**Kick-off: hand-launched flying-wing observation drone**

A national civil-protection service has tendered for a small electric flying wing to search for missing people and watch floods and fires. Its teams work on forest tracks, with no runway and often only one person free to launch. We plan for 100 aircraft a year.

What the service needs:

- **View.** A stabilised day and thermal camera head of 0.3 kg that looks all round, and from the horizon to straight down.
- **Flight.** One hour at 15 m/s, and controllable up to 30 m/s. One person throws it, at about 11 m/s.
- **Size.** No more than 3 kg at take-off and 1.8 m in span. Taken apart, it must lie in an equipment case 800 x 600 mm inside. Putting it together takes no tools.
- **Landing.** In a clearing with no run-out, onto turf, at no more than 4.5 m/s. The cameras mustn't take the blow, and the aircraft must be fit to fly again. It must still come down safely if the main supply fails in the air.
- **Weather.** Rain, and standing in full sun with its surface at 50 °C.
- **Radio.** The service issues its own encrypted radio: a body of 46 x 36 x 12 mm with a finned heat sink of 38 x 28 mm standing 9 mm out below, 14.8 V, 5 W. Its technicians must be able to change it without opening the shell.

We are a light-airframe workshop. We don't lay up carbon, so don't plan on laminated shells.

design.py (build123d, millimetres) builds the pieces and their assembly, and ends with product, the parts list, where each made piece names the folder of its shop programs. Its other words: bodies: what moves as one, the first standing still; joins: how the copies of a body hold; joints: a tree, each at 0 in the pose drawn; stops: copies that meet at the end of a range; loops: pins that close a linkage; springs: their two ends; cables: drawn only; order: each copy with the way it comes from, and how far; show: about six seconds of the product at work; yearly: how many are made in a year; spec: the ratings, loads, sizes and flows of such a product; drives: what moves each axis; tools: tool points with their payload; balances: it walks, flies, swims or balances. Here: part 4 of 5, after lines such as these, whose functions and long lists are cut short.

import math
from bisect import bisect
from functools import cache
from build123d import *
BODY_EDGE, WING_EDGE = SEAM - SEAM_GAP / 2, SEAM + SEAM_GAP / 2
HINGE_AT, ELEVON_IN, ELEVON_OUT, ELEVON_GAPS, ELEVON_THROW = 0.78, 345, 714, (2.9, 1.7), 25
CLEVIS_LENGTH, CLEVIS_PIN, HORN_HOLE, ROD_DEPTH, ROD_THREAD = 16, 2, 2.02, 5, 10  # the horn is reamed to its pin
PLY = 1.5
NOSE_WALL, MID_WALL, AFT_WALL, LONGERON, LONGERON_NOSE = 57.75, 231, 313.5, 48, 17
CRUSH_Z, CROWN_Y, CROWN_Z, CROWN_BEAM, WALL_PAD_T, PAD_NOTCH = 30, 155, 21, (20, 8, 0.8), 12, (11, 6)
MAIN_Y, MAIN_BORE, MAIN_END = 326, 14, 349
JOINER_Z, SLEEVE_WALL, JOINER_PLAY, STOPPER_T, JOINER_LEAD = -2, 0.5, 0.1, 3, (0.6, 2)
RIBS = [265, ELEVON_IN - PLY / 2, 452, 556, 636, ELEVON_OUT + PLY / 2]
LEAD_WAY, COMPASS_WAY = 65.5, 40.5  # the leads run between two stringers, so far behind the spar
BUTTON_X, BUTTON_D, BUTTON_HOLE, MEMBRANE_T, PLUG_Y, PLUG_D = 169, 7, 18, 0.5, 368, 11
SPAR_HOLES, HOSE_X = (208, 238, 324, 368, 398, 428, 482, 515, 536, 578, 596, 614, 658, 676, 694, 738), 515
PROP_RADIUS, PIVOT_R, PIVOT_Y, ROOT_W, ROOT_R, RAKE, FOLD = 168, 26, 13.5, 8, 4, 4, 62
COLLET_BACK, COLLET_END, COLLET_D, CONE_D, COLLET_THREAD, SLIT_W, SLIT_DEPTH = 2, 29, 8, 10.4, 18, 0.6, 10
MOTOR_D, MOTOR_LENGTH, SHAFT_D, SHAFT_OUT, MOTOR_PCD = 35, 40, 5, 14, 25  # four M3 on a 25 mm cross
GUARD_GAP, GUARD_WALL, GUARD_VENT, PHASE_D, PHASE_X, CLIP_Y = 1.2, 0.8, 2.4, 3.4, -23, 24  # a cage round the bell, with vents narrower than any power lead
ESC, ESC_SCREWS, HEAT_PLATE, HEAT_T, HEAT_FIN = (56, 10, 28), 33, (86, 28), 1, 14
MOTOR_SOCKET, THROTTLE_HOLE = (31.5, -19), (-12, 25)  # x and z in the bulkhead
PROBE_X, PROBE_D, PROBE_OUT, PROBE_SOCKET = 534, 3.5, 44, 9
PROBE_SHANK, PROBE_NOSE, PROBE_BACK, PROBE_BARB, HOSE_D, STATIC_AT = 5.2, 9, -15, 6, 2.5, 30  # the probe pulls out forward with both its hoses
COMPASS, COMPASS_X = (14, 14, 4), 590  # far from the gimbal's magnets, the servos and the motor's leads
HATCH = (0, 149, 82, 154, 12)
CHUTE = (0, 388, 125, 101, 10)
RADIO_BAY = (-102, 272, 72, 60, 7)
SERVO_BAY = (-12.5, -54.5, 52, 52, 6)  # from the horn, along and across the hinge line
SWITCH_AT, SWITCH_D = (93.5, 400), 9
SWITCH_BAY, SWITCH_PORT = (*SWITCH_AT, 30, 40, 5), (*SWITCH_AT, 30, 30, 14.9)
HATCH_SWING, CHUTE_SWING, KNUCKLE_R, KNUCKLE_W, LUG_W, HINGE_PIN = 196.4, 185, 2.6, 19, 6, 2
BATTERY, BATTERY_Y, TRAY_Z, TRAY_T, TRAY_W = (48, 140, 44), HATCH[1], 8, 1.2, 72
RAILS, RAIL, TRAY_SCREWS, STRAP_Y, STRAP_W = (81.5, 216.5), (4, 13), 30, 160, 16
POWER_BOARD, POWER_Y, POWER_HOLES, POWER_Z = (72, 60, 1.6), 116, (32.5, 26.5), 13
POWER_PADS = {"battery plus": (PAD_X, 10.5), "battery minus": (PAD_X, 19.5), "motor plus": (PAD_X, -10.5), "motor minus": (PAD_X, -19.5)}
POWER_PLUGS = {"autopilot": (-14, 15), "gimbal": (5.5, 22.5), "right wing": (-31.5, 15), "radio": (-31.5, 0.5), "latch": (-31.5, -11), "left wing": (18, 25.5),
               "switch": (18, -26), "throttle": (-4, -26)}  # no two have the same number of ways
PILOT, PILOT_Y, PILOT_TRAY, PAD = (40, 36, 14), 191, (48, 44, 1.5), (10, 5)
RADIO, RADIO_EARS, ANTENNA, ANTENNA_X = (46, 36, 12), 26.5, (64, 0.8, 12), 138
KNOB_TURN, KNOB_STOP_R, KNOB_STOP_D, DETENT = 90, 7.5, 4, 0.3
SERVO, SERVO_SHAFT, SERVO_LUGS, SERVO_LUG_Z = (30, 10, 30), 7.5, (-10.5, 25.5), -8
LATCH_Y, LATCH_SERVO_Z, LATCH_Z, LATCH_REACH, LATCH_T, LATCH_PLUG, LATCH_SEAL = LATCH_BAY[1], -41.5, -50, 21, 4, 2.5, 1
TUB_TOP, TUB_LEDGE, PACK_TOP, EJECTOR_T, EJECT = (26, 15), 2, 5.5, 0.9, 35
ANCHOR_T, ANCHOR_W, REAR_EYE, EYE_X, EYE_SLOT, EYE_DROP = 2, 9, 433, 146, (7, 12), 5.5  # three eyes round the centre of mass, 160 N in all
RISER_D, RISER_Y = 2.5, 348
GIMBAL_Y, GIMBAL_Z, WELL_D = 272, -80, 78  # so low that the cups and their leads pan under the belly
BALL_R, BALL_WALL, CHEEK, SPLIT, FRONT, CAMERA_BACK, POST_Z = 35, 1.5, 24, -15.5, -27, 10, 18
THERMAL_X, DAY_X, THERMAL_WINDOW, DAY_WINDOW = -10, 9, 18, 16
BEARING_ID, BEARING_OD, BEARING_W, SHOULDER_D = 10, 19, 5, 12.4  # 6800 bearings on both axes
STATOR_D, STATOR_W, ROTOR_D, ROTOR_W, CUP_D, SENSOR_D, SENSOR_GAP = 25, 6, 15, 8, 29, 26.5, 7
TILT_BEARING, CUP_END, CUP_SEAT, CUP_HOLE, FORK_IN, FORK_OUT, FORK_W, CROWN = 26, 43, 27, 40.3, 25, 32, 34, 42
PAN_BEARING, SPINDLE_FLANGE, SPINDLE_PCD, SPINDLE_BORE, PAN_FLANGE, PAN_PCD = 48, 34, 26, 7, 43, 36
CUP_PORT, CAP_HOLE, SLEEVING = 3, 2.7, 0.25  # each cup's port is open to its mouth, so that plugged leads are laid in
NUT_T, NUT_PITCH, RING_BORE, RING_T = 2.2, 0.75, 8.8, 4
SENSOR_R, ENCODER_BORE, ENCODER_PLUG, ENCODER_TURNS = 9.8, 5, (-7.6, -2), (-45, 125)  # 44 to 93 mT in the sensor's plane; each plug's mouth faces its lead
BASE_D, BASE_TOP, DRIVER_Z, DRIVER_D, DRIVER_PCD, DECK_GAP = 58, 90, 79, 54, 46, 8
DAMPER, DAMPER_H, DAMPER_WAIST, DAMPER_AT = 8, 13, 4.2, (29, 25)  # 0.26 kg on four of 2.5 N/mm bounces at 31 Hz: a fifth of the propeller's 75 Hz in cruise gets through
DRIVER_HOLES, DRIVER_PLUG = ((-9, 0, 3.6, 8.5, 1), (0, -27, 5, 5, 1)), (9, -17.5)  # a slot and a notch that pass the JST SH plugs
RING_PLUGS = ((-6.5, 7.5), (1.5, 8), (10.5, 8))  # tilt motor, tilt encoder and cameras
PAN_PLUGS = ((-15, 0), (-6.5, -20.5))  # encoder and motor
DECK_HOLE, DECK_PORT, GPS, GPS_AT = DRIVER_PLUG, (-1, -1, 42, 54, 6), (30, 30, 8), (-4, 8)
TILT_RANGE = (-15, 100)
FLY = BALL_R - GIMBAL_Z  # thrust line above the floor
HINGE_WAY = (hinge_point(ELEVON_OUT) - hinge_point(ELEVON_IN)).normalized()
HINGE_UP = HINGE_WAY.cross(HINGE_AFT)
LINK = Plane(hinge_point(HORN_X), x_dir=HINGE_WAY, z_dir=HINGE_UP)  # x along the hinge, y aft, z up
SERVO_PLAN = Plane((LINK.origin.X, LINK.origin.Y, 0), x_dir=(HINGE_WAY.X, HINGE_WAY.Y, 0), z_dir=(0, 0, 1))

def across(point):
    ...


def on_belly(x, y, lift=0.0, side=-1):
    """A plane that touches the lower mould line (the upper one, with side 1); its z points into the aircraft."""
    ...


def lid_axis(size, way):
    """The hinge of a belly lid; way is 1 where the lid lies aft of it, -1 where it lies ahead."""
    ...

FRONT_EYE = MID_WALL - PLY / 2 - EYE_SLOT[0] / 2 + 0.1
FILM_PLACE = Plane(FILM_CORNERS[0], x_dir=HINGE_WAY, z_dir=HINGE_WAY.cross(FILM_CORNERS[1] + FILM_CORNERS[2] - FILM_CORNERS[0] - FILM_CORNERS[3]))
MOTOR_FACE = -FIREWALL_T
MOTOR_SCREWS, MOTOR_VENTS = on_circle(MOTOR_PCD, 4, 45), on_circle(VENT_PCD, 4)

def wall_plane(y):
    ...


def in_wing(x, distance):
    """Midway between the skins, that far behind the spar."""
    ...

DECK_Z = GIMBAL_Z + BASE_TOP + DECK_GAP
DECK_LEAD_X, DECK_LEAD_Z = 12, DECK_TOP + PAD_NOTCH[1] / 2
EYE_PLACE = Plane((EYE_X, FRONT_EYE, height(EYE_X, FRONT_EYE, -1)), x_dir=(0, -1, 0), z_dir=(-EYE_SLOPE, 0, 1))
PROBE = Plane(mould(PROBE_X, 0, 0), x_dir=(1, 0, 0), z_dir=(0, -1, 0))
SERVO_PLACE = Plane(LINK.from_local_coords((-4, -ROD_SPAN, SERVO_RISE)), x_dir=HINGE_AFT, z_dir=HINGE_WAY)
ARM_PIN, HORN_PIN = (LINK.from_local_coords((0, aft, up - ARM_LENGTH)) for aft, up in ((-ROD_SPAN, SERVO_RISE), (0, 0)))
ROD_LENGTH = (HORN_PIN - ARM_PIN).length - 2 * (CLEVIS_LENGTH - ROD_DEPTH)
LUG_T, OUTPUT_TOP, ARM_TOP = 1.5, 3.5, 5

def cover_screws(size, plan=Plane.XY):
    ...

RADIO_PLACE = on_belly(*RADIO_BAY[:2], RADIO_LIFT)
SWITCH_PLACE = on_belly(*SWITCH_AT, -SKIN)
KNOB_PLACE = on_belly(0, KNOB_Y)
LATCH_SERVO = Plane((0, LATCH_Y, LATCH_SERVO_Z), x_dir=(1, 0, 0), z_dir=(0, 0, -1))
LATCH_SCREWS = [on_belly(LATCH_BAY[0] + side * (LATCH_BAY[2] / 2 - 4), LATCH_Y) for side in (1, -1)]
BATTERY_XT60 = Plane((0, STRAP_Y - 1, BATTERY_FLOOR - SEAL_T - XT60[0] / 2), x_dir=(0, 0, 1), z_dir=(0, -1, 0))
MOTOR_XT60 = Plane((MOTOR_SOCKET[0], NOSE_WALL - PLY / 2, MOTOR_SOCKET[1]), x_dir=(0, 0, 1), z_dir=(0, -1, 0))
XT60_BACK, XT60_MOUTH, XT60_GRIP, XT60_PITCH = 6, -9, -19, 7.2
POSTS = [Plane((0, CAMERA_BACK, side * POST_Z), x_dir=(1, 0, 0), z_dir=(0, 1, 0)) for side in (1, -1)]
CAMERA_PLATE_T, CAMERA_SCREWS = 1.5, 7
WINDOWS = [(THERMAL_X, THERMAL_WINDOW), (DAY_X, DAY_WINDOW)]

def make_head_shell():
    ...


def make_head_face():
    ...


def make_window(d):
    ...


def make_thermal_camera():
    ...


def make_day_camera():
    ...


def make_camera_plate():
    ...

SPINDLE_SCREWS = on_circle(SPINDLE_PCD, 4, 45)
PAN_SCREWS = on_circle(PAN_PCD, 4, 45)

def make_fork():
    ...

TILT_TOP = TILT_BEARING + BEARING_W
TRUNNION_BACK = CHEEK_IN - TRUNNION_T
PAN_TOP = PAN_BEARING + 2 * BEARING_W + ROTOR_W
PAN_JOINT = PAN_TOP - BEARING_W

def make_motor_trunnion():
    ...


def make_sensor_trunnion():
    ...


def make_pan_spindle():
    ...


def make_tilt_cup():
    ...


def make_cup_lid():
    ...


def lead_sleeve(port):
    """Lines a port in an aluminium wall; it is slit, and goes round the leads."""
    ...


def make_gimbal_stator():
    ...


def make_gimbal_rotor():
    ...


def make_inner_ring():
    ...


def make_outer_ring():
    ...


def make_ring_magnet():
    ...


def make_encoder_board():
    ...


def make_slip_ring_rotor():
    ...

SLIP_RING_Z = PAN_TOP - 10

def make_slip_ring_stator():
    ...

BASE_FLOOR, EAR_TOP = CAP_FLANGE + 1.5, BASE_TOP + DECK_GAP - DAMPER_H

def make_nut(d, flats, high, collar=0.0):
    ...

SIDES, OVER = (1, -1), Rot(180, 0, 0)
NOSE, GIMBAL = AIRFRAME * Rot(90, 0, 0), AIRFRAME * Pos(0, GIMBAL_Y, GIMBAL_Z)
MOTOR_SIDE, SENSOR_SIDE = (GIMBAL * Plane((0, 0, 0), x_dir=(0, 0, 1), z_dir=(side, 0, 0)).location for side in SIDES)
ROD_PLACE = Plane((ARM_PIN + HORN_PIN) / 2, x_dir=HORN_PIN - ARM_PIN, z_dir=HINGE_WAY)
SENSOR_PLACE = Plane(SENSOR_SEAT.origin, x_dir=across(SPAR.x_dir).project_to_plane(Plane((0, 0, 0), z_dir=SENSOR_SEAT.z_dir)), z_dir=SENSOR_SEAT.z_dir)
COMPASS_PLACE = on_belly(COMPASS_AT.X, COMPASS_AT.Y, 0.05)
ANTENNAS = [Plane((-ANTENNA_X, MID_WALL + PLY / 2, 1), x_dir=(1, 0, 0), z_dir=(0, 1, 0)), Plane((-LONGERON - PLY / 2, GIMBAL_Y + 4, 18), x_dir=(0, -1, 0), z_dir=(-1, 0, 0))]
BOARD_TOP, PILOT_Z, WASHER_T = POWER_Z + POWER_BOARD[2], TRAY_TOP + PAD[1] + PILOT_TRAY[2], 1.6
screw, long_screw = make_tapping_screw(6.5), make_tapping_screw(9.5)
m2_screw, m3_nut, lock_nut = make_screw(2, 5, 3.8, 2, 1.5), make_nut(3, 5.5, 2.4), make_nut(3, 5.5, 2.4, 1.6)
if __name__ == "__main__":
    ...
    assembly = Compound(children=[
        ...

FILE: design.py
        GIMBAL * make_pan_spindle(),  # Pan spindle-1
        *[GIMBAL * Pos(x, y, CROWN + 2) * screw for x, y in SPINDLE_SCREWS],  # Spindle screw
        GIMBAL * Pos(0, 0, SLIP_RING_Z) * make_slip_ring_stator(),  # Slip ring stator-1
        GIMBAL * Pos(0, 0, SLIP_RING_Z) * make_slip_ring_rotor(),  # Slip ring rotor-1
        GIMBAL * make_fork(),  # Fork-1
        *[side * make_tilt_cup() for side in (MOTOR_SIDE, SENSOR_SIDE)],  # Tilt cup
        *[GIMBAL * Pos(side * CUP_HOLE, 0, CUP_D / 2 - 1.4) * lead_sleeve(CUP_PORT) for side in SIDES],  # Cup lead sleeve
        *[side * make_cup_lid() for side in (MOTOR_SIDE, SENSOR_SIDE)],  # Cup lid
        *[side * Pos(0, 0, z) * make_inner_ring() for side, z in ((GIMBAL, PAN_BEARING), (GIMBAL, PAN_JOINT), (MOTOR_SIDE, TILT_BEARING), (SENSOR_SIDE, TILT_BEARING))],  # Inner ring
        *[side * Pos(0, 0, z) * make_outer_ring() for side, z in ((GIMBAL, PAN_BEARING), (GIMBAL, PAN_JOINT), (MOTOR_SIDE, TILT_BEARING), (SENSOR_SIDE, TILT_BEARING))],  # Outer ring
        *[side * Pos(0, 0, z + BEARING_W + 1) * make_gimbal_stator() for side, z in ((GIMBAL, PAN_BEARING), (MOTOR_SIDE, TILT_BEARING))],  # Gimbal stator
        *[side * Pos(0, 0, z + BEARING_W) * make_gimbal_rotor() for side, z in ((GIMBAL, PAN_BEARING), (MOTOR_SIDE, TILT_BEARING))],  # Gimbal rotor
        *[side * Pos(0, 0, z) * make_nut(BEARING_ID, 12, NUT_T) for side, z in ((GIMBAL, PAN_TOP), (SENSOR_SIDE, TILT_TOP))],  # Shaft nut
        *[side * Pos(0, 0, z + NUT_T + 0.2) * make_ring_magnet() for side, z in ((GIMBAL, PAN_TOP), (SENSOR_SIDE, TILT_TOP))],  # Ring magnet
        *[side * Pos(0, 0, z + SENSOR_GAP + 1) * OVER * make_encoder_board() for side, z in ((GIMBAL * Rot(0, 0, ENCODER_TURNS[0]), PAN_TOP), (SENSOR_SIDE * Rot(0, 0, ENCODER_TURNS[1]), TILT_TOP))],  # Encoder board
        MOTOR_SIDE * make_motor_trunnion(),  # Motor trunnion-1
        SENSOR_SIDE * make_sensor_trunnion(),  # Sensor trunnion-1
        GIMBAL * make_head_shell(),  # Head shell-1
        GIMBAL * make_head_face(),  # Head face-1
        GIMBAL * wall_plane(FRONT + 0.5).location * Pos(THERMAL_X, 0) * make_window(THERMAL_WINDOW),  # Thermal window-1
        GIMBAL * wall_plane(FRONT + 0.5).location * Pos(DAY_X, 0) * make_window(DAY_WINDOW),  # Day window-1
        GIMBAL * wall_plane(CAMERA_BACK + CAMERA_PLATE_T / 2).location * make_camera_plate(),  # Camera plate-1
        GIMBAL * wall_plane(CAMERA_BACK).location * Pos(THERMAL_X, 0) * make_thermal_camera(),  # Thermal camera-1
        GIMBAL * wall_plane(CAMERA_BACK).location * Pos(DAY_X, 0) * make_day_camera(),  # Day camera-1
        *[GIMBAL * wall_plane(CAMERA_BACK + CAMERA_PLATE_T).location * Pos(x, side * CAMERA_SCREWS) * OVER * m2_screw for x, _ in WINDOWS for side in SIDES],  # Camera screw
        *[GIMBAL * post.offset(CAMERA_PLATE_T + 1.5).location * long_screw for post in POSTS],  # Head screw
    ])


# ======================================================================== the product
def xyz(v):
    return [round(c, 3) for c in Vector(v)]


def flown(v):
    return xyz(Vector(v) + (0, 0, FLY))


def copies(name, *numbers):
    return [f"{name}-{n}" for n in numbers]


def made(material, finish, *names, **words):
    return {name: {"folder": name.lower().replace(" ", "_"), "material": material, "finish": finish, **words} for name in names}


def bought(what, finish, material, grams, *threads, **words):
    return {"bought": what, "finish": finish, "material": material, "grams": grams, **({"threads": list(threads)} if threads else {}), **words}


def standard(what, *names, **words):
    return {name: {"bought": what, **words} for name in names}


def thread(male, d, pitch, start, end):
    return {"male": male, "d": d, "pitch": pitch, "from": xyz(start), "to": xyz(end)}


SILVER, BLACK, GREY, ALUMINIUM = "#b9bcc0 paint", "black plastic", "dark grey plastic", "aluminium 6061-T6"
MOTOR = "brushless outrunner motor 3542, 540 rpm/V, 14.8 V, 600 W, vented, with two shielded ball bearings"
SERVO_UNIT = "digital wing servo 30 x 10 x 30, 6 V, 0.5 N m, metal gears 300:1, potentiometer, sealed output"
GIMBAL_MOTOR = "frameless brushless gimbal motor 25 x 6, 14.8 V, 0.05 N m peak"
SLIP_RING = "capsule slip ring 7 mm, 16 ways, 1 A, with plugged leads (JST SUR 3, 5 and 6 ways)"
SLEEVE = "mandrel-wound carbon wing-joiner sleeve {}, bore H8, cut to length"
SEAL_STRIP = "soft closed-cell EPDM foam strip 3 x 2.5, self-adhesive"
GROMMET = "split rubber grommet for an 11 mm hole, 4 mm bore"
RIB_NAMES, STRINGER_NAMES = [f"Wing rib {letter}" for letter in "ABCDEF"], [f"Stringer {letter}" for letter in "ABCDEFGHIJ"]

PIECES = {
    **made("ASA", SILVER, "Upper body skin", "Lower body skin", "Left upper skin", "Left lower skin", "Right upper skin", "Right lower skin"),
    **made("PA12", SILVER, "Left fin", "Right fin", "Left elevon", "Right elevon", "Left servo cover", "Right servo cover", "Radio cover", "Switch cover", "Latch cover", "Hatch lid", "Parachute lid"),
    **made("PA12", GREY, "Left tip rib", "Right tip rib", "Wing catch", "Left servo frame", "Right servo frame", "Radio frame", "Switch frame", "Hatch frame", "Hatch cam", "Hatch knob", "Parachute tub",
           "Catch button", "Front anchor", "Ejector", "Battery tray", "Tray rail", "Rear wing sleeve", "Probe socket", "Gimbal base", "Base lid", "Fork", "Cup lid", "Head shell", "Head face"),
    **made("plywood", "birch", "Nose bulkhead", "Mid bulkhead", "Aft bulkhead", "Longeron", "Gimbal deck", "Receiver plate", "Body rib", "Root rib", *RIB_NAMES, "Spar web", "Hinge web",
           "Side rib", "Tail rib", "Main stopper"),
    **made("PA12", GREY, *(f"{hand} {part} strip" for hand in ("Left", "Right") for part in ("body", "inner", "outer"))),
    **made("PA12", BLACK, "Nose ring", "Motor guard"),
    **made("phenolic laminate", BLACK, "Firewall", "Horn", "Autopilot tray"),
    **made(ALUMINIUM, "aluminium", "Crown frame", "Rear anchor", "Camera plate", "Backplate", "Motor trunnion"),
    **made(ALUMINIUM, "polished aluminium", "Spinner"),
    **made(ALUMINIUM, "black anodised", "Yoke", "Tilt cup", "Pan cap"),
    **made(ALUMINIUM, "black anodised", "Pan housing", threads=[thread(False, 2.5, 0.45, (x, y, PAN_JOINT), (x, y, PAN_JOINT - 4)) for x, y in PAN_SCREWS]),
    **made(ALUMINIUM, "aluminium", "Collet", threads=[thread(True, 8, 1.25, (0, 0, COLLET_END), (0, 0, COLLET_THREAD)), thread(False, 3, 0.5, (0, 0, COLLET_END), (0, 0, COLLET_END - 10))]),
    **made(ALUMINIUM, "aluminium", "Pan spindle", threads=[thread(True, BEARING_ID, NUT_PITCH, (0, 0, PAN_TOP + NUT_T + 0.2), (0, 0, PAN_TOP - 0.5))]),
    **made(ALUMINIUM, "aluminium", "Sensor trunnion", threads=[thread(True, BEARING_ID, NUT_PITCH, (0, 0, TILT_TOP + NUT_T + 0.2), (0, 0, TILT_TOP - 0.5))]),
    **made("aluminium 5052-H32", "aluminium", "Heat plate"),
    **made("stainless steel 304", "stainless steel", "Pushrod", threads=[thread(True, 2, 0.4, (side * round(ROD_LENGTH) / 2, 0, 0), (side * (round(ROD_LENGTH) / 2 - ROD_THREAD), 0, 0)) for side in SIDES]),
    **made("stainless steel 304", "stainless steel", "Ejector spring"),
    **made("foam", "dark grey foam", "Root gasket", "Radio gasket", "Foam pad", "Socket pad", "Front cushion", "Rear cushion"),
    **made("foam", "black foam", "Crown pad", "Mid pad", "Aft pad"),  # firm closed-cell polyethylene
    **made("foam", "white foam", *STRINGER_NAMES),  # rigid PMI core foam of 150 kg/m3
    **made("PET", "#b9bcc0 plastic", "Elevon film"),
    **made("rubber EPDM", "grey rubber", "Catch membrane", "Latch seal"),
    **made("fabric", "#b9bcc0 fabric", "Hinge strip"),
    **made("FR4", "green", "Power board", "Gimbal board", "Encoder board"),

    "Main joiner": bought("carbon tube 14 x 12, ground to 13.9", "black", "carbon fibre", 41),
    "Rear joiner": bought("carbon tube 8 x 6, ground to 7.9", "black", "carbon fibre", 13),
    "Main body sleeve": bought(SLEEVE.format("15 x 14"), "black", "carbon fibre", 13),
    "Main wing sleeve": bought(SLEEVE.format("15 x 14"), "black", "carbon fibre", 5.8),
    "Rear body sleeve": bought(SLEEVE.format("9 x 8"), "black", "carbon fibre", 7.6),
    "Spar cap": bought("pultruded carbon strip 6 x 0.8", "black", "carbon fibre", 4.9),
    "Blade": bought("folding propeller blade 13 x 9 in, 8 mm root, 3 mm pin", "black plastic", "PA6-GF30", 9),
    "Motor stator": bought(MOTOR, "black anodised", "steel", 80, *(thread(False, 3, 0.5, (x, y, MOTOR_FACE), (x, y, MOTOR_FACE - 6.5)) for x, y in MOTOR_SCREWS)),
    "Motor rotor": bought(MOTOR, "steel", "steel", 52),
    "Motor controller": bought("potted brushless motor controller 60 A, 14.8 V, sensorless, with brake", BLACK, "aluminium", 36),
    "Servo": bought(SERVO_UNIT, BLACK, "aluminium", 18),
    "Servo output": bought(SERVO_UNIT, "steel", "steel", 1, thread(False, 2, 0.4, (0, 0, OUTPUT_TOP), (0, 0, OUTPUT_TOP - 5))),
    "Servo arm": bought("aluminium servo horn, 25-tooth spline, 2 mm hole at 14", "black anodised", "aluminium", 0.9),
    "Latch arm": bought("aluminium servo horn with raised hub, 25-tooth spline, 24 long", "red anodised", "aluminium", 2.4),
    "Clevis": bought("steel clevis M2", "zinc steel", "steel", 1, thread(False, 2, 0.4, (CLEVIS_LENGTH, 0, 0), (CLEVIS_LENGTH - ROD_DEPTH - 1.5, 0, 0))),
    "Root socket": bought("sealed panel socket, 6 poles, 3 A, IP67", BLACK, "PA6", 3),
    "Root plug": bought("sealed blind-mate plug, 6 poles, 3 A, IP67", BLACK, "PA6", 3),
    "Air probe": bought("pitot-static tube 3.5 mm with two barbs", "brass", "brass", 5.5),
    "Airspeed sensor": bought("differential pressure sensor module with two ports, 5 V, I2C", BLACK, "PA6", 3),
    "Compass": bought("potted three-axis compass module, 5 V, I2C", BLACK, "PA6", 1.5),
    "Battery": bought("lithium-polymer pack 4S, 14.8 V, 7 Ah, with protection board and thermistor", "#27406b plastic", "lithium polymer", 600),
    "Battery strap": bought("hook-and-loop strap 16 mm", "black fabric", "fabric", 3),
    "Battery socket": bought("XT60 cable socket, 60 A", "yellow plastic", "PA6", 3.5),
    "Motor socket": bought("XT60 panel socket, 60 A", "yellow plastic", "PA6", 4),
    "Motor plug": bought("XT60 plug, 60 A", "yellow plastic", "PA6", 3),
    "Battery plug": bought("XT60 plug, 60 A", "yellow plastic", "PA6", 3),
    "Autopilot": bought("autopilot with inertial sensors and barometer, 5 V, 2 W", GREY, "ABS", 22),
    "Satellite receiver": bought("satellite receiver with patch antenna, 5 V", "#c8b89a plastic", "ceramic", 14),
    "Radio": bought("encrypted IP radio with video encoder and finned heat sink, 14.8 V, 5 W", "aluminium", "aluminium", 38),
    "Antenna": bought("adhesive dipole antenna, 50 ohm", BLACK, "FR4", 1),
    "Arming switch": bought("sealed latching push switch 9 mm with guard collar and ring lamp, 24 V, 0.5 A", BLACK, "PA6", 3, thread(True, SWITCH_D, NUT_PITCH, (0, 0, 15), (0, 0, 0))),
    "Switch nut": bought("panel nut M9 x 0.75, 13 across flats", "nickel", "brass", 1.2, thread(False, SWITCH_D, NUT_PITCH, (0, 0, 0), (0, 0, NUT_T))),
    "Hatch seal": bought(SEAL_STRIP, "black foam", "foam", 0.5),
    "Radio seal": bought(SEAL_STRIP, "black foam", "foam", 0.3),
    "Switch seal": bought(SEAL_STRIP, "black foam", "foam", 0.1),
    "Deck grommet": bought(GROMMET, "black rubber", "rubber", 0.3),
    "Lead grommet": bought(GROMMET, "black rubber", "rubber", 0.3),
    "Cup lead sleeve": bought("slit silicone grommet sleeve 3 x 2.5", "black rubber", "silicone", 0.01),
    "Wave washer": bought("wave spring washer 18.8 x 15.5 for a 19 mm bearing, 1.3 high when free, 15 N at 0.5", "steel", "spring steel", 0.15),
    "Parachute": bought("packed annular parachute with pulled-down apex, 1.4 m across, drag area 3.3 m2, with slider, pilot chute and bridle", "#e0621c fabric", "fabric", 155),
    "Damper": bought("waisted silicone bobbin 8 x 13, 25 Shore A, 2.5 N/mm, M3 stud and M3 thread", "black rubber", "silicone", 1.5,
                     thread(True, 3, 0.5, (0, 0, DAMPER_H + 6), (0, 0, DAMPER_H)), thread(False, 3, 0.5, (0, 0, 0), (0, 0, 4.5))),
    "Gimbal stator": bought(GIMBAL_MOTOR, "copper", "steel", 11),
    "Gimbal rotor": bought(GIMBAL_MOTOR, "steel", "steel", 5),
    "Slip ring stator": bought(SLIP_RING, BLACK, "PA6", 1),
    "Slip ring rotor": bought(SLIP_RING, "steel", "brass", 2),
    "Ring magnet": bought("diametral ring magnet 14 x 8.9 x 4", "nickel", "neodymium", 2.8),
    "Shaft nut": bought("panel nut M10 x 0.75, 12 across flats", "nickel", "brass", 0.9, thread(False, BEARING_ID, NUT_PITCH, (0, 0, 0), (0, 0, NUT_T))),
    "Thermal camera": bought("thermal camera core 640 x 480 with lens, 5 V, 1 W", BLACK, "aluminium", 22, *(thread(False, 2, 0.4, (0, side * CAMERA_SCREWS, 0), (0, side * CAMERA_SCREWS, 4.5)) for side in SIDES)),
    "Day camera": bought("day camera block with 6.6x zoom and gyro, 5 V, 1.5 W", BLACK, "aluminium", 24, *(thread(False, 2, 0.4, (0, side * CAMERA_SCREWS, 0), (0, side * CAMERA_SCREWS, 4.5)) for side in SIDES)),
    "Thermal window": bought("germanium window 18 x 1", "#3c3550 glass", "glass", 1.4),
    "Day window": bought("glass window 16 x 1", "clear", "glass", 0.5),
    **standard("BEARING 6800", "Inner ring", "Outer ring"),
    **standard("ISO4032 M2", "Clevis nut"),
    **standard("TAPPING 2.2x6.5", "Servo screw", "Radio screw", "Servo cover screw", "Radio cover screw", "Tray screw", "Power board screw", "Knob screw",
               "Gimbal board screw", "Spindle screw", "Latch servo screw", "Latch cover screw", "Switch cover screw", "Probe screw"),
    **standard("TAPPING 2.2x9.5", "Head screw", "Firewall screw", finish="blackened steel"),
    # Machine screws and plain nuts are set with thread locker
    **standard("ISO4762 M2x5", "Arm screw", "Camera screw"),
    **standard("ISO4762 M2.5x8", "Pan screw"),
    **standard("ISO4762 M3x10", "Controller screw"),
    **standard("ISO4762 M3x20", "Pivot screw", "Spinner screw", finish="stainless steel"),
    **standard("ISO7380 M3x8", "Motor screw"),
    **standard("ISO7380 M3x6", "Damper screw"),
    **standard("ISO4032 M3", "Damper nut"),
    **standard("ISO10511 M3", "Pivot nut", "Controller nut", finish="stainless steel"),
    **standard("ISO4032 M8", "Collet nut"),
    **standard("ISO7089 M8", "Collet washer"),
    **standard("ISO2338 3x20", "Fin pin"),
    **standard("ISO2338 2x32", "Lid pin"),
    **standard("ISO2338 2x14", "Ejector stop pin"),
    **standard("ISO2338 2x5", "Clevis pin"),
    **standard("MAGNET 8x3", "Fin magnet"),
    **standard("ORING 6x1.5", "Knob seal"),
}

WINGS = [(1, "Left", Vector), (2, "Right", across)]  # copy number, name, and what takes a left point there
BODIES = {
    "airframe": ["Lower body skin-1"],
    "propeller": ["Motor rotor-1", "Collet-1", "Backplate-1", "Yoke-1", "Collet washer-1", "Collet nut-1", "Spinner-1", "Spinner screw-1", *copies("Pivot screw", 1, 2), *copies("Pivot nut", 1, 2)],
    "left blade": ["Blade-1"],
    "right blade": ["Blade-2"],
    "pan": ["Pan spindle-1", *copies("Spindle screw", 1, 2, 3, 4), "Slip ring rotor-1", "Fork-1", *copies("Tilt cup", 1, 2), *copies("Cup lid", 1, 2), *copies("Inner ring", 1, 2),
            *copies("Cup lead sleeve", 1, 2), *copies("Outer ring", 3, 4), "Gimbal rotor-1", "Gimbal stator-2", "Shaft nut-1", "Ring magnet-1", "Encoder board-2"],
    "head": ["Head shell-1", "Head face-1", "Motor trunnion-1", "Sensor trunnion-1", *copies("Inner ring", 3, 4), "Gimbal rotor-2", "Shaft nut-2", "Ring magnet-2", "Thermal window-1", "Day window-1",
             "Camera plate-1", "Thermal camera-1", "Day camera-1", *copies("Camera screw", 1, 2, 3, 4), *copies("Head screw", 1, 2)],
    "latch": ["Servo output-3", "Latch arm-1", "Arm screw-3"],
    "parachute lid": ["Parachute lid-1"],
    "ejector": ["Ejector-1"],
    "parachute": ["Parachute-1"],
    "hatch lid": ["Hatch lid-1"],
    "hatch knob": ["Hatch cam-1", "Hatch knob-1", "Knob screw-1", "Knob seal-1"],
}
for n, hand, _ in WINGS:
    BODIES[f"{hand.lower()} servo arm"] = [f"Servo output-{n}", f"Servo arm-{n}", f"Arm screw-{n}"]
    BODIES[f"{hand.lower()} pushrod"] = [f"Pushrod-{n}", *copies("Clevis", n, n + 2), *copies("Clevis nut", n, n + 2), *copies("Clevis pin", n, n + 2)]
    BODIES[f"{hand.lower()} elevon"] = [f"{hand} elevon-1", f"Horn-{n}", f"Elevon film-{n}"]


def joined(how, one, *others):
    return [[other, one, how] for other in others]


BODY_FRAMES = ["Nose ring-1", "Nose bulkhead-1", "Mid bulkhead-1", "Aft bulkhead-1", *copies("Longeron", 1, 2), *copies("Body rib", 1, 2), *copies("Side rib", 1, 2), "Tail rib-1",
               "Left body strip-1", "Right body strip-1", "Parachute tub-1"]
JOINS = [
    *joined("glue", "Lower body skin-1", *BODY_FRAMES, "Upper body skin-1", "Hatch frame-1", "Radio frame-1", "Switch frame-1", *copies("Catch membrane", 1, 2)),
    *joined("glue", "Upper body skin-1", *BODY_FRAMES, "Crown pad-1", "Mid pad-1", "Aft pad-1"),
    *joined("glue", "Crown frame-1", "Crown pad-1"),
    *joined("glue", "Gimbal deck-1", "Mid pad-1", "Aft pad-1"),
    *joined("glue", "Latch cover-1", "Latch seal-1"),
    *joined("glue", "Mid bulkhead-1", "Gimbal deck-1", "Antenna-1", "Rear cushion-1"),
    *joined("glue", "Aft bulkhead-1", "Gimbal deck-1"),
    *joined("glue", "Longeron-2", "Antenna-2"),
    *joined("glue", "Gimbal deck-1", *copies("Damper nut", 1, 2, 3, 4)),
    *joined("glue", "Nose bulkhead-1", *copies("Controller nut", 1, 2), "Motor socket-1", "Lead grommet-1", "Front cushion-1"),
    *joined("glue", "Receiver plate-1", "Satellite receiver-1", "Deck grommet-1"),
    *joined("glue", "Radio frame-1", "Radio seal-1"),
    *joined("glue", "Switch frame-1", "Switch seal-1"),
    *joined("glue", "Radio cover-1", "Radio gasket-1"),
    *joined("glue", "Rear body sleeve-1", "Rear anchor-1"),
    *joined("glue", "Hatch frame-1", "Hatch seal-1", "Lid pin-1"),
    *joined("glue", "Parachute tub-1", "Lid pin-2", "Rear anchor-1", "Latch cover-1", *copies("Ejector stop pin", 1, 2, 3, 4)),
    *joined("glue", "Battery tray-1", *copies("Foam pad", 1, 2, 3, 4)),
    *joined("glue", "Autopilot tray-1", "Autopilot-1", *copies("Foam pad", 1, 2, 3, 4)),
    *joined("press", "Battery socket-1", "Battery plug-1"),  # its sprung contacts hold it, and a hand pulls it out
    *joined("press", "Motor socket-1", "Motor plug-1"),
    *joined("glue", "Battery socket-1", "Socket pad-1"),
    *joined("tie", "Battery socket-1", "Battery strap-1"),
    *joined("tie", "Battery-1", "Battery strap-1"),  # closed by hook and loop
    *joined("tie", "Battery tray-1", "Battery strap-1"),
    *joined("glue", "Probe socket-1", "Right lower skin-1", "Right upper skin-1"),
    *joined("glue", "Right lower skin-1", "Compass-1"),
    *joined("glue", "Right upper skin-1", "Airspeed sensor-1"),  # peelable tape, as under antennas, autopilot and satellite receiver
    *joined("clamp", "Motor rotor-1", "Collet-1"),  # the nut draws the slit cone into the backplate
    *joined("glue", "Motor stator-1", "Motor guard-1"),
    *joined("glue", "Pan housing-1", "Gimbal stator-1"),
    *joined("glue", "Base lid-1", "Gimbal base-1", "Lead grommet-2"),
    *joined("glue", "Pan cap-1", "Encoder board-1"),  # encoder boards, the lids of cups and base, the covers of latch and wing servos, the motor's guard and the slip ring are bedded in peelable silicone
    *joined("glue", "Pan spindle-1", "Ring magnet-1", "Slip ring rotor-1", "Gimbal rotor-1"),
    *joined("glue", "Gimbal board-1", "Slip ring stator-1"),
    *joined("glue", "Fork-1", *copies("Tilt cup", 1, 2)),
    *joined("glue", "Tilt cup-1", "Cup lid-1", "Gimbal stator-2", "Cup lead sleeve-1"),
    *joined("glue", "Tilt cup-2", "Cup lid-2", "Encoder board-2", "Cup lead sleeve-2"),
    *joined("glue", "Motor trunnion-1", "Head shell-1", "Gimbal rotor-2"),
    *joined("glue", "Sensor trunnion-1", "Head shell-1", "Ring magnet-2"),
    *joined("glue", "Head face-1", "Thermal window-1", "Day window-1"),
    *([f"Outer ring-{n}", housing, "press"] for n, housing in ((1, "Pan housing-1"), (3, "Tilt cup-1"), (4, "Tilt cup-2"))),
]
for n, hand, _ in WINGS:
    ribs = [f"{name}-{n}" for name in RIB_NAMES]
    frames = [f"Root rib-{n}", *ribs, f"Hinge web-{n}", f"{hand} tip rib-1", f"{hand} inner strip-1", f"{hand} outer strip-1", *(f"{name}-{n}" for name in STRINGER_NAMES)]
    JOINS += [
        *joined("glue", f"Longeron-{n}", "Nose ring-1", "Nose bulkhead-1", "Crown frame-1", "Mid bulkhead-1", "Aft bulkhead-1", "Gimbal deck-1", "Main body sleeve-1", *copies("Tray rail", 1, 2)),
        *joined("glue", f"Side rib-{n}", "Aft bulkhead-1", "Main body sleeve-1", "Rear body sleeve-1"),
        *joined("glue", f"Front anchor-{n}", "Mid bulkhead-1", "Lower body skin-1"),
        *joined("glue", f"Catch membrane-{n}", f"Catch button-{n}"),  # the button moves 5 mm on its membrane
        *joined("glue", f"Body rib-{n}", "Main body sleeve-1", "Rear body sleeve-1", f"Root socket-{n}"),
        *joined("glue", f"{hand} lower skin-1", *frames, f"Spar cap-{n}", f"{hand} upper skin-1", f"{hand} servo frame-1", f"Hinge strip-{n}"),
        *joined("glue", f"{hand} upper skin-1", *frames, f"Spar cap-{n + 2}"),
        *joined("glue", f"Spar web-{n}", *ribs, *copies("Spar cap", n, n + 2)),
        *joined("glue", f"Root rib-{n}", f"Root gasket-{n}", f"Root plug-{n}", f"Wing catch-{n}", f"Rear wing sleeve-{n}"),
        *joined("glue", f"Main wing sleeve-{n}", f"Root rib-{n}", *ribs[:2], f"Main stopper-{n}"),
        *joined("snap", f"Body rib-{n}", f"Wing catch-{n}"),
        *joined("glue", f"{hand} tip rib-1", f"Fin magnet-{n}"),
        *joined("glue", f"{hand} servo frame-1", f"{hand} servo cover-1"),
        *joined("glue", f"{hand} fin-1", f"Fin magnet-{n + 2}", *copies("Fin pin", n, n + 2)),
        *joined("magnet", f"Fin magnet-{n}", f"Fin magnet-{n + 2}"),
        *joined("glue", f"{hand} elevon-1", f"Horn-{n}", f"Elevon film-{n}", f"Hinge strip-{n}"),
        *([f"Clevis pin-{k}", f"Clevis-{k}", "press"] for k in (n, n + 2)),
    ]


def hinge(name, on, at, axis, span=None, moves=None, **words):
    return {"name": name, "type": "hinge", "on": on, "moves": moves or name, "at": flown(at), "axis": xyz(axis), **({"range": list(span)} if span else {}), **words}


UP, DOWN, AHEAD, AFT, LEFT, RIGHT = (0, 0, 1), (0, 0, -1), (0, -1, 0), (0, 1, 0), (1, 0, 0), (-1, 0, 0)
BALL = Vector(0, GIMBAL_Y, GIMBAL_Z)
CHUTE_CLEAR = 110  # the pack passes the lid from here on
JOINTS = [
    hinge("propeller", "airframe", (0, 0, 0), AHEAD),
    hinge("left fold", "propeller", (PIVOT_R, -PIVOT_Y, 0), UP, (0, FOLD), "left blade", holds_by="load", after={"propeller": 90}, lifted=True),
    hinge("right fold", "propeller", (-PIVOT_R, -PIVOT_Y, 0), DOWN, (0, FOLD), "right blade", holds_by="load", after={"propeller": 90}, lifted=True),
    hinge("pan", "airframe", BALL, UP),
    hinge("tilt", "pan", BALL, LEFT, TILT_RANGE, "head"),
    hinge("latch", "airframe", LATCH_SERVO.origin, UP, (0, 90)),
    # Shut, the lid rests on the latch arm and the pack on the lid. Freed, the springs throw them out and the airstream carries them back.
    hinge("parachute lid", "airframe", lid_axis(CHUTE, -1), LEFT, (0, CHUTE_SWING), after={"latch": 90}, holds_by=["Latch arm-1", "Parachute lid-1"]),
    {"name": "ejector", "type": "slide", "on": "airframe", "moves": "ejector", "at": flown((0, CHUTE[1], PACK_TOP)), "axis": DOWN, "range": [0, EJECT], "after": {"latch": 90, "parachute lid": CHUTE_CLEAR}},
    {"name": "parachute", "type": "slide", "on": "ejector", "moves": "parachute", "at": flown((0, CHUTE[1], 0)), "axis": DOWN, "range": [0, 60], "after": {"latch": 90, "parachute lid": CHUTE_CLEAR},
     "comes_out": True, "holds_by": ["Parachute-1", "Parachute lid-1"]},
    hinge("hatch lid", "airframe", lid_axis(HATCH, 1), RIGHT, (0, HATCH_SWING), after={"hatch knob": KNOB_TURN}, holds_by=["Hatch cam-1", "Hatch frame-1"], lifted=True),
    hinge("hatch knob", "hatch lid", KNOB_PLACE.origin, KNOB_PLACE.z_dir, (0, KNOB_TURN), holds_by=["Knob seal-1", "Hatch lid-1"]),
]
LOOPS = []
for n, hand, there in WINGS:
    name, axis = hand.lower(), there(HINGE_WAY) * (3 - 2 * n)
    JOINTS += [hinge(f"{name} servo", "airframe", there(SERVO_PLACE.origin), axis, (-ELEVON_THROW, ELEVON_THROW), f"{name} servo arm"),
               hinge(f"{name} pushrod", f"{name} servo arm", there(ARM_PIN), axis),
               hinge(f"{name} elevon", "airframe", there(LINK.origin), axis, (-ELEVON_THROW - 1, ELEVON_THROW + 1), flexes=f"Hinge strip-{n}")]
    LOOPS += [{"between": [f"{name} pushrod", f"{name} elevon"], "at": flown(there(HORN_PIN)), "axis": xyz(axis)}]


def put(what, way=None, travel=None, **words):
    return {"put": [what] if isinstance(what, str) else list(what), **({"from": xyz(way), "travel": travel} if way else {}), **words}


def group(name, *steps):
    return {"group": name, "steps": list(steps)}


def wing_steps(n, hand, there):
    side, out, inward = hand.lower(), there(LEFT), there(RIGHT)
    along, rod = there(HINGE_WAY), there(ROD_PLACE.x_dir)
    probe = [put(["Probe socket-1", "Compass-1"], UP, 40)] if hand == "Right" else []
    sensor = [put("Air probe-1", AHEAD, 50), put("Probe screw-1", DOWN, 10), put("Airspeed sensor-1", DOWN, 40)] if hand == "Right" else []
    return [
        group(f"{side} root", put(f"Root rib-{n}"), put([f"Wing catch-{n}", f"Root plug-{n}"], out, 30), put(f"Root gasket-{n}", inward, 30)),
        group(f"{side} main sleeve", put(f"Main wing sleeve-{n}"), put(f"Main stopper-{n}", out, 10)),
        group(f"{side} tip", put(f"{hand} tip rib-1"), put(f"Fin magnet-{n}", out, 10)),
        group(f"{side} fin", put(f"{hand} fin-1"), put([f"Fin magnet-{n + 2}", *copies("Fin pin", n, n + 2)], inward, 10)),
        group(f"{side} elevon", put(f"{hand} elevon-1"), put(f"Horn-{n}", -there(HINGE_UP), 15), put(f"Elevon film-{n}", there(FILM_PLACE.z_dir), 10)),
        group(f"{side} servo", put([f"Servo-{n}", f"Servo output-{n}"]), put(f"Servo arm-{n}", along, 10), put(f"Arm screw-{n}", along, 10),
              put(f"{hand} servo cover-1", -there(HINGE_UP), 30), put(copies("Servo screw", n, n + 2), there(HINGE_UP), 12)),
        group(f"{side} linkage", put(f"Pushrod-{n}"), put(f"Clevis nut-{n}", -rod, 10), put(f"Clevis-{n}", -rod, 10), put(f"Clevis nut-{n + 2}", rod, 10),
              put(f"Clevis-{n + 2}", rod, 10)),
        group(f"{side} wing", put(f"{hand} lower skin-1"), put([f"{hand} servo frame-1", f"Spar cap-{n}", f"{hand} inner strip-1"], UP, 50), put([f"Spar web-{n}", f"{hand} outer strip-1"], UP, 50),
              put([f"{name}-{n}" for name in STRINGER_NAMES], UP, 50), put([f"{name}-{n}" for name in RIB_NAMES], UP, 50), put([f"Spar cap-{n + 2}", f"Hinge web-{n}"], UP, 50),
              put(f"@{side} root", inward, 35), put(f"@{side} tip", UP, 30), put(f"@{side} main sleeve", inward, 180), put(f"Rear wing sleeve-{n}", UP, 30), *probe, put(f"{hand} upper skin-1", UP, 60),
              put(f"@{side} elevon", AFT, 60), put(f"Hinge strip-{n}", DOWN, 30), *sensor, put(f"@{side} servo", DOWN, 40),
              *(put(f"Servo cover screw-{2 * k + n}", -there(face.z_dir), 12) for k, face in enumerate(cover_screws(SERVO_BAY, SERVO_PLAN))),
              put(f"@{side} linkage", -there(HINGE_UP), 15), put(copies("Clevis pin", n, n + 2), along, 8), put(f"@{side} fin", out, 20)),
    ]


def bearing(n):
    return [f"Inner ring-{n}", f"Outer ring-{n}"]


FOUR = (1, 2, 3, 4)
ORDER = [
    group("parachute bay", put("Parachute tub-1"), put(copies("Ejector spring", *FOUR), DOWN, 70), put("Ejector-1", DOWN, 70), put(copies("Ejector stop pin", *FOUR), AHEAD, 16)),
    group("latch cover", put("Latch cover-1"), put("Latch seal-1", UP, 20)),
    group("latch servo", put(["Servo-3", "Servo output-3"]), put("@latch cover", DOWN, 20), put(copies("Latch servo screw", 1, 2), AHEAD, 12)),
    group("motor mount", put("Firewall-1"), put(["Motor stator-1", "Motor rotor-1"], AFT, 30), put(copies("Motor screw", *FOUR), AHEAD, 12), put("Motor guard-1", AFT, 45)),
    group("controller wall", put("Nose bulkhead-1"), put("Heat plate-1", AHEAD, 20), put("Motor controller-1", AHEAD, 25), put(copies("Controller screw", 1, 2), AHEAD, 20),
          put(copies("Controller nut", 1, 2), AFT, 10), put(["Motor socket-1", "Lead grommet-1"], AHEAD, 20)),
    group("tray", put("Battery tray-1"), put(["Power board-1", *copies("Foam pad", *FOUR)], UP, 25), put(copies("Power board screw", *FOUR), UP, 12),
          put("Autopilot tray-1", UP, 20), put("Autopilot-1", UP, 20)),
    group("socket", put("Battery socket-1"), put("Socket pad-1", UP, 10)),
    group("deck", put("Gimbal deck-1"), put(copies("Damper nut", *FOUR), UP, 15)),
    group("receiver", put("Receiver plate-1"), put(["Satellite receiver-1", "Deck grommet-1"], UP, 15)),
    group("radio module", put("Radio cover-1"), put("Radio gasket-1", RADIO_PLACE.z_dir, 10), put("Radio-1", RADIO_PLACE.z_dir, 20), put(copies("Radio screw", 1, 2), RADIO_PLACE.z_dir, 15)),
    group("switch", put("Switch cover-1"), put("Arming switch-1", -SWITCH_PLACE.z_dir, 20), put("Switch nut-1", SWITCH_PLACE.z_dir, 20)),
    group("cameras", put("Camera plate-1"), put(["Thermal camera-1", "Day camera-1"], AHEAD, 20), put(copies("Camera screw", *FOUR), AFT, 10)),
    group("face", put("Head face-1"), put(["Thermal window-1", "Day window-1"], AHEAD, 10)),
    group("motor cup", put("Tilt cup-1"), put(bearing(3), LEFT, 20), put("Gimbal stator-2", LEFT, 15)),
    group("sensor cup", put("Tilt cup-2"), put(bearing(4), RIGHT, 20)),
    group("pan stator", put("Pan housing-1"), put(bearing(1), UP, 20), put("Gimbal stator-1", UP, 15)),
    # The slip ring goes in first, its three upper plugs ahead of it through the spindle. Its lower leads are laid into the fork's open groove, and the spindle covers them.
    group("spindle", put("Pan spindle-1"), put(["Slip ring rotor-1", "Slip ring stator-1"], DOWN, 45)),

    group("gimbal", put("Fork-1"), put("@spindle", UP, 15), put(copies("Spindle screw", *FOUR), UP, 12), put("Head shell-1", DOWN, 70), put("@motor cup", LEFT, 15), put("@sensor cup", RIGHT, 15),
          put("Motor trunnion-1", path=[[-22, 0, 0], [0, -50, 0]]), put("Sensor trunnion-1", path=[[19, 0, 0], [0, -50, 0]]), put("Gimbal rotor-2", LEFT, 15),
          put("Shaft nut-2", RIGHT, 15), put("Ring magnet-2", RIGHT, 15), put("Encoder board-2", RIGHT, 12),
          # The leads are laid into both notches and plugged, the cameras' through the motor trunnion. Only then are head and cups shut.
          put("Cup lead sleeve-1", LEFT, 8), put("Cup lead sleeve-2", RIGHT, 8), put("@cameras", AHEAD, 50), put("@face", AHEAD, 50), put(copies("Head screw", 1, 2), AFT, 30),
          put("Cup lid-1", LEFT, 8), put("Cup lid-2", RIGHT, 8),
          # The pan stage and both boards go on over the upper plugs.
          put("@pan stator", UP, 40), put("Gimbal rotor-1", UP, 35), put(bearing(2), UP, 25), put(["Shaft nut-1", "Wave washer-1"], UP, 20), put("Pan cap-1", UP, 25), put("Ring magnet-1", UP, 15),
          put("Encoder board-1", UP, 15), put("Gimbal base-1", UP, 25), put(copies("Pan screw", *FOUR), UP, 35),
          put("Gimbal board-1", UP, 15), put(copies("Gimbal board screw", 1, 2, 3), UP, 20), put("Base lid-1", UP, 10), put("Lead grommet-2", UP, 10)),
    group("hub", put("Yoke-1"), put(copies("Blade", 1, 2), AFT, 15), put("Pivot screw-1", UP, 25), put("Pivot nut-1", DOWN, 10), put("Pivot screw-2", DOWN, 25), put("Pivot nut-2", UP, 10)),
    *wing_steps(*WINGS[0]), *wing_steps(*WINGS[1]),

    # The shell is bonded and closed.
    put("Lower body skin-1"),
    put(["Hatch frame-1", "Radio frame-1", "Switch frame-1", "Left body strip-1", "Right body strip-1", *copies("Catch membrane", 1, 2)], UP, 70), put(copies("Catch button", 1, 2), UP, 40), put("@parachute bay", UP, 90),
    put("Rear anchor-1", path=[[0, 10, 0], [0, 0, 50]]), put(copies("Longeron", 1, 2), UP, 90), put(["Mid bulkhead-1", "Aft bulkhead-1"], UP, 100),
    put("Front anchor-1", EYE_PLACE.z_dir, 60), put("Front anchor-2", across(EYE_PLACE.z_dir), 60), put("@controller wall", UP, 80), put(["Nose ring-1", "Crown frame-1"], UP, 60),
    put([*copies("Body rib", 1, 2), *copies("Side rib", 1, 2), "Tail rib-1"], UP, 60), put(["Main body sleeve-1", "Rear body sleeve-1"], LEFT, 380), put("Root socket-1", RIGHT, 12), put("Root socket-2", LEFT, 12),
    put("@deck", UP, 50), put(copies("Tray rail", 1, 2), UP, 50), put(["Crown pad-1", "Mid pad-1", "Aft pad-1"], UP, 30), put("Antenna-1", AFT, 10), put("Antenna-2", RIGHT, 10),
    put("Upper body skin-1", UP, 70),
    # The equipment goes in through its openings, the way it is changed later.
    put("@motor mount", AHEAD, 50), put(copies("Firewall screw", *FOUR), AHEAD, 15),
    put("@tray", DOWN, 100), put(copies("Tray screw", *FOUR), DOWN, 80), put("Motor plug-1", path=[[0, 25, 0], [-20, 0, 0], [0, 0, -50]]),
    put("Front cushion-1", path=[[0, 40, 0], [0, 0, -70]]), put("Rear cushion-1", path=[[0, -40, 0], [0, 0, -70]]),
    put(["Hatch seal-1", "Radio seal-1", "Switch seal-1"], DOWN, 30), put("@switch", -SWITCH_PLACE.z_dir, 25),
    *(put(f"Switch cover screw-{k}", -face.z_dir, 12) for k, face in enumerate(cover_screws(SWITCH_BAY), 1)), put("@radio module", DOWN, 50),
    *(put(f"Radio cover screw-{k}", -face.z_dir, 12) for k, face in enumerate(cover_screws(RADIO_BAY), 1)),
    put("@latch servo", DOWN, 50), *(put(f"Latch cover screw-{k}", -face.z_dir, 12) for k, face in enumerate(LATCH_SCREWS, 1)),
    put("@receiver", DOWN, 100), put(copies("Damper", *FOUR), DOWN, 90), put("@gimbal", DOWN, 80), put(copies("Damper screw", *FOUR), DOWN, 80),
    put("Parachute-1", DOWN, 70), put("Parachute lid-1", DOWN, 25), put("Lid pin-2", LEFT, 40), put("Latch arm-1", DOWN, 15), put("Arm screw-3", DOWN, 15),
    put("Battery-1", DOWN, 75), put("@socket", DOWN, 30), put("Battery strap-1", in_place="threaded"), put("Battery plug-1", path=[[0, 10, 0], [0, 0, -30]]),
    put("Hatch cam-1", path=[[0, -8, 0], [0, 0, -30]]), put("Hatch lid-1", -KNOB_PLACE.z_dir, 30), put("Lid pin-1", LEFT, 40), put("Knob seal-1", -KNOB_PLACE.z_dir, 10),
    put("Hatch knob-1", -KNOB_PLACE.z_dir, 10), put("Knob screw-1", -KNOB_PLACE.z_dir, 12),
    put("Collet-1", AHEAD, 20), put("Backplate-1", AHEAD, 30), put("@hub", AHEAD, 30), put("Collet washer-1", AHEAD, 15), put("Collet nut-1", AHEAD, 15), put("Spinner-1", AHEAD, 35),
    put("Spinner screw-1", AHEAD, 30),
    put(["Main joiner-1", "Rear joiner-1"], LEFT, 550), put("@left wing", LEFT, 170), put("@right wing", RIGHT, 170),
]


def cores(d, colours, *points, start=None, end=None):
    """Cores side by side. points: places in the airframe; a body's name among them holds for those that follow."""
    body, way = "airframe", []
    for point in points:
        if isinstance(point, str):
            body = point
        else:
            way.append((body, Vector(point)))
    steps = [(b - a).normalized() for (_, a), (_, b) in zip(way, way[1:])]
    headings = [v.normalized() for v in (Vector(start or steps[0]), *(a + b for a, b in zip(steps, steps[1:])), Vector(end or steps[-1]))]
    sides = [Vector(AFT if abs(headings[0].Y) < 0.7 else LEFT)]
    for heading in headings:
        sides.append((sides[-1] - heading * heading.dot(sides[-1])).normalized())
    return [{"d": d, "finish": colour, "through": [[body, flown(place + side * d * (k - (len(colours) - 1) / 2)), xyz(heading)] for (body, place), heading, side in zip(way, headings, sides[1:])]}
            for k, colour in enumerate(colours)]


def pad(name, down=0.0):
    x, y = POWER_PADS[name]
    return Vector(x, POWER_Y + y, POWER_Z - down)


def pole(xt60, side, z):
    return xt60.from_local_coords((0, side * XT60_PITCH / 2, z))


def plug(name, up=0.0):
    x, y = POWER_PLUGS[name]
    return Vector(x, POWER_Y + y, BOARD_TOP + 4.2 + up)


def in_gimbal(*points):
    return [point if isinstance(point, str) else BALL + point for point in points]


def off_board(k):
    """From a plug on the gimbal board, over and down through the hole beside it."""
    (x, y), (u, v) = PAN_PLUGS[k], (DRIVER_HOLES[k][0], max(DRIVER_HOLES[k][1], 1.2 - DRIVER_D / 2))
    return [(x, y, DRIVER_Z + 5.8), ((x + u) / 2, (y + v) / 2, DRIVER_Z + 8.5), (u, v, DRIVER_Z + 5), (u, v, DRIVER_Z)]


def over_fork(side, lift):
    """From the slip ring down the spindle, along the fork's groove and into a tilt cup."""
    way = [(1.2 + lift, SLIP_RING_Z), (1.2 + lift, CROWN + 2), (2.4 + lift, CROWN - 1.7 + lift), (6, CROWN - 2.4 + lift), (15, CROWN - 2.4 + lift), (25.6 + lift, 35.6), (29.9 + lift, 25), (30.5 + lift, 20.5), (33.2 + lift, 17.6 + lift), (37.8, 17.4 + lift),
           (CUP_HOLE + lift - 0.3, 15), (CUP_HOLE + lift - 0.3, 12.4)]
    return [(side * x, 0, z) for x, z in way]


RED, BLUE, YELLOW, LEAD, COAX = ([f"{colour} rubber"] for colour in ("red", "blue", "yellow", "black", "grey"))
PULSE, SIGNALS, PHASES = YELLOW + LEAD, RED + LEAD + YELLOW, RED + YELLOW + BLUE
ESC_FRONT, SOCKET_BACK, PLUG_BACK = NOSE_WALL - PLY / 2 - HEAT_T - ESC[1], BODY_EDGE - PLY - 15.05, WING_EDGE + PLY + 11.05
SERVO_END, HOSE_END = SERVO_PLACE.from_local_coords((SERVO_SHAFT, 0, -SERVO[2])), across(PROBE.from_local_coords((0, 0, PROBE_BACK - PROBE_BARB)))
TO_ROOT = [(70, 175, 10), (82, MID_WALL, 7), (110, 275, 7), (134, AFT_WALL, 7.5), (140, MAIN_Y + 4, 9.5), (148, 357, 3), (SOCKET_BACK, PLUG_Y, 0)]
TO_SERVO = [(PLUG_BACK, PLUG_Y - 1.8, 0), *(in_wing(x, LEAD_WAY - 3) for x in (244, *RIBS[:2])), SERVO_END]
TO_SENSOR = [(PLUG_BACK, PLUG_Y + 1.8, 0), *(in_wing(x, LEAD_WAY + 2) for x in (244, *RIBS[:2])), in_wing(366, LEAD_WAY) + Vector(0, 0, 6)]
TO_COMPASS = [in_wing(425, LEAD_WAY + 7) + Vector(0, 0, 4), in_wing(RIBS[2], LEAD_WAY + 2), in_wing(482, LEAD_WAY), in_wing(504, 53), in_wing(530, COMPASS_WAY), in_wing(RIBS[3], COMPASS_WAY)]
TO_PROBE = [in_wing(430, LEAD_WAY - 2) + Vector(0, 0, 2), in_wing(RIBS[2], LEAD_WAY - 4), in_wing(472, 53), in_wing(502, 28), in_wing(HOSE_X, 0), in_wing(PROBE_X - 1, -28)]
WEBBING = ["white fabric"]
FRONT_RISER = [EYE_PLACE.offset(-EYE_DROP).origin, *(on_belly(x, y, lift).origin for x, y, lift in (
    (EYE_X + 0.5, FRONT_EYE + 5, -5.2), (EYE_X, FRONT_EYE + 18, -2.3), (EYE_X, GIMBAL_Y, -2.1), (EYE_X - 4, 312, -2.1), (112, RISER_Y - 6, -2.1), (CHUTE[2] / 2 + 10, RISER_Y, -2.1),
    (CHUTE[2] / 2 - 1.5, RISER_Y, -2), (CHUTE[2] / 2 - 4.6, RISER_Y, 1), (CHUTE[2] / 2 - 7, RISER_Y, 8)))]
UNDER_BATTERY, UNDER_CROWN, BATTERY_SIDE = BATTERY_XT60.origin.Z - 0.6, CROWN_Z - 2.5, -BATTERY[0] / 2
CABLES = [
    *(core for colour, side, y in ((RED, 1, 190), (LEAD, -1, 199)) for core in cores(
        4.2, colour, (BATTERY_SIDE, y, -23), (BATTERY_SIDE - 7.5, y, -32), (BATTERY_SIDE + 2, y, UNDER_BATTERY), pole(BATTERY_XT60, side, XT60_GRIP), start=RIGHT, end=AHEAD)),
    *(core for colour, side, name in ((RED, 1, "battery plus"), (LEAD, -1, "battery minus")) for core in cores(
        4.2, colour, pole(BATTERY_XT60, side, XT60_BACK), (20, pad(name).Y, UNDER_BATTERY - 0.5), pad(name, 44), pad(name, 20), pad(name), start=AHEAD, end=UP)),
    *cores(4.2, RED, pad("motor plus"), pad("motor plus", 14), (28.5, 93, -19), pole(MOTOR_XT60, 1, XT60_GRIP), start=DOWN, end=AHEAD),
    *cores(4.2, LEAD, pad("motor minus"), pad("motor minus", 12), (32, 89, -14), pole(MOTOR_XT60, -1, XT60_GRIP), start=DOWN, end=AHEAD),
    *cores(4.2, RED, pole(MOTOR_XT60, 1, XT60_BACK), (26, 37, -12), (23.5, ESC_FRONT, -3), start=AHEAD, end=AFT),
    *cores(4.2, LEAD, pole(MOTOR_XT60, -1, XT60_BACK), (32.5, 33, -8), (23.5, ESC_FRONT, 6), start=AHEAD, end=AFT),
    *(core for colour, z in zip(PHASES, (PHASE_D, 0, -PHASE_D)) for core in cores(  # outside the guard, through its clip
        PHASE_D, [colour], (PHASE_X, ESC_FRONT, z), (PHASE_X, CLIP_Y, z), (PHASE_X - 0.4, 13, z), (-MOTOR_D / 2, 6, z), start=AHEAD, end=(1, -0.1, 0))),
    *cores(1, PULSE, plug("throttle"), (-7, RAILS[0] + 2, 26), (THROTTLE_HOLE[0], NOSE_WALL + 6, THROTTLE_HOLE[1]), (THROTTLE_HOLE[0], NOSE_WALL - 3, THROTTLE_HOLE[1]),
           (THROTTLE_HOLE[0], ESC_FRONT + 3, ESC[2] / 2), start=UP, end=DOWN),
    *cores(1.2, SIGNALS, plug("autopilot"), (-13.5, 136, 23), (-13, CROWN_Y - 11, UNDER_CROWN), (-12, CROWN_Y + 9, UNDER_CROWN), (-12, PILOT_Y - PILOT[1] / 2 + 0.5, PILOT_Z + 8), start=UP, end=AFT),
    *cores(1, SIGNALS, (-12, PILOT_Y + PILOT[1] / 2 - 0.5, PILOT_Z + 8), (-DECK_LEAD_X, MID_WALL - 7, DECK_LEAD_Z), (-DECK_LEAD_X, MID_WALL + 7, DECK_LEAD_Z),
           (-DECK_LEAD_X, GIMBAL_Y + GPS_AT[1] - GPS[1] / 2, DECK_Z + PLY + 2), start=AFT, end=AFT),
    *cores(1, SIGNALS, plug("switch"), (26, 97, 25), (40, 110, 19), (LONGERON, 116, 11), (64, 175, 0), (70, MID_WALL, -4), (84, AFT_WALL, 12), (86, MAIN_Y + 6, 12), (90, 385, 4),
           SWITCH_PLACE.from_local_coords((0, 0, 15)), start=UP, end=-SWITCH_PLACE.z_dir),
    *cores(1.2, SIGNALS, plug("left wing"), (25, 136, 25), (40, 127, 18), (LONGERON, 126, 10), *TO_ROOT, start=UP, end=LEFT),
    *cores(1.2, SIGNALS, plug("right wing"), (-37, 129, 23), (-LONGERON, 127, 9), *map(across, TO_ROOT), start=UP, end=RIGHT),
    *cores(1.2, SIGNALS, *TO_SERVO, start=LEFT, end=HINGE_WAY),
    *cores(1.2, SIGNALS, *map(across, TO_SERVO), start=RIGHT, end=across(HINGE_WAY)),
    *cores(1, SIGNALS, *map(across, TO_SENSOR), SENSOR_PLACE.from_local_coords((-9, 0, 4)), start=RIGHT, end=SENSOR_PLACE.x_dir),
    *cores(1, SIGNALS, SENSOR_PLACE.from_local_coords((9, 4.6, 4)), *map(across, TO_COMPASS), COMPASS_PLACE.from_local_coords((COMPASS[0] / 2, 0, 2)), start=SENSOR_PLACE.x_dir, end=RIGHT),
    *cores(HOSE_D, ["clear", "clear"], SENSOR_PLACE.from_local_coords((14, 0, 4)), *map(across, TO_PROBE), HOSE_END, start=SENSOR_PLACE.x_dir, end=AHEAD),
    *cores(1.2, SIGNALS, plug("latch"), (-37, 106, 23), (-LONGERON, 111, 10), (-58, 175, -2), (-62, MID_WALL, -8), (-64, 290, -14), (-64, AFT_WALL - 2, -23), (-57, 322, -32), (-LONGERON, 324, -34),
           (-30, 324, -26), (-SERVO_SHAFT, LATCH_Y, -20), start=UP, end=LEFT),
    *cores(1.2, SIGNALS, plug("radio"), (-37, 117, 23), (-LONGERON, 120, 11), (-68, 175, 3), (-88, MID_WALL, -8), RADIO_PLACE.from_local_coords((0, -RADIO[1] / 2, 7)), start=UP, end=RADIO_PLACE.y_dir),
    *cores(1.2, COAX, RADIO_PLACE.from_local_coords((-12, -RADIO[1] / 2 - 3, 7)), (-121, 240, -10), ANTENNAS[0].from_local_coords((0, 0, ANTENNA[1])), start=-RADIO_PLACE.y_dir),
    *cores(1.2, COAX, RADIO_PLACE.from_local_coords((12, -RADIO[1] / 2 - 3, 7)), (-80, 241, -14), (-68, 252, 6), ANTENNAS[1].from_local_coords((0, 0, ANTENNA[1])), start=-RADIO_PLACE.y_dir),
    *cores(1.2, SIGNALS, plug("gimbal"), (9, 138.5, 22), (15, 141, UNDER_CROWN + 2), (19, CROWN_Y - 8, UNDER_CROWN), (26, CROWN_Y + 12, UNDER_CROWN), (26, 205, 24.5),
           (DECK_LEAD_X + 1, MID_WALL - 8, DECK_LEAD_Z), (DECK_LEAD_X, MID_WALL + 7, DECK_LEAD_Z), (DECK_LEAD_X - 1, MID_WALL + 17, DECK_LEAD_Z + 3),
           *in_gimbal(*((*DRIVER_PLUG, z) for z in (BASE_TOP + DECK_GAP + 4, BASE_TOP + DECK_GAP - 2, DRIVER_Z + 5.8))), start=UP, end=DOWN),
    *cores(0.6, PHASES, *in_gimbal(*off_board(1), (0, -24.5, DRIVER_Z - 5), (0, -17.6, BASE_FLOOR + 2.5), (0, -16.2, PAN_JOINT + 1.4), (0, -13, PAN_JOINT + 1), (0, -11.4, PAN_JOINT - 1)), start=UP, end=DOWN),
    *cores(0.6, SIGNALS, *in_gimbal(*off_board(0), (-5.8, 5, PAN_TOP + SENSOR_GAP + 2.5)), start=UP),
    *(core for colours, k, (x, y) in zip((PHASES, SIGNALS, SIGNALS), (-1, 0, 1), RING_PLUGS) for core in cores(
        0.6, colours, *in_gimbal((k, 0, DRIVER_Z + 2.5), (x / 2, y / 2, DRIVER_Z + 8), (x, y, DRIVER_Z + 4)), start=UP, end=DOWN)),
    *cores(0.6, PHASES, "pan", *in_gimbal(*over_fork(1, 0.6), (TILT_TOP + 1 + STATOR_W, 0, 9.5))),
    *cores(0.6, SIGNALS, "pan", *in_gimbal(*over_fork(-1, 0), *((-TILT_TOP - SENSOR_GAP - 2.5, y, z) for y, z in ((-3, 8.9), (-5.9, 4.9))))),
    *cores(0.6, SIGNALS, "pan", *in_gimbal(*over_fork(1, 0), (41.8, 0, 4.5), (38, 0, 0.3), "head", (TRUNNION_BACK, 0, 0), (DAY_X + 8, 0, 0))),
    *cores(0.6, SIGNALS, "head", *in_gimbal((DAY_X, -2, 10), (0, -2, 13.5), (THERMAL_X, 0, 10.5)), start=UP, end=DOWN),
    # Three risers. The front two lie along the belly under tear-off tape
    *cores(RISER_D, WEBBING, (0, REAR_EYE, JOINER_Z), (2.8, REAR_EYE, -9), "parachute", (3.5, REAR_EYE - 4, -15), (3.5, REAR_EYE - 9, -17)),
    *cores(RISER_D, WEBBING, *FRONT_RISER[:-1], "parachute", FRONT_RISER[-1]),
    *cores(RISER_D, WEBBING, *map(across, FRONT_RISER[:-1]), "parachute", across(FRONT_RISER[-1])),
]

product = {
    "name": "Flying wing",
    "yearly": 100,
    "pieces": PIECES,
    "bodies": BODIES,
    "joins": JOINS,
    "joints": JOINTS,
    "loops": LOOPS,
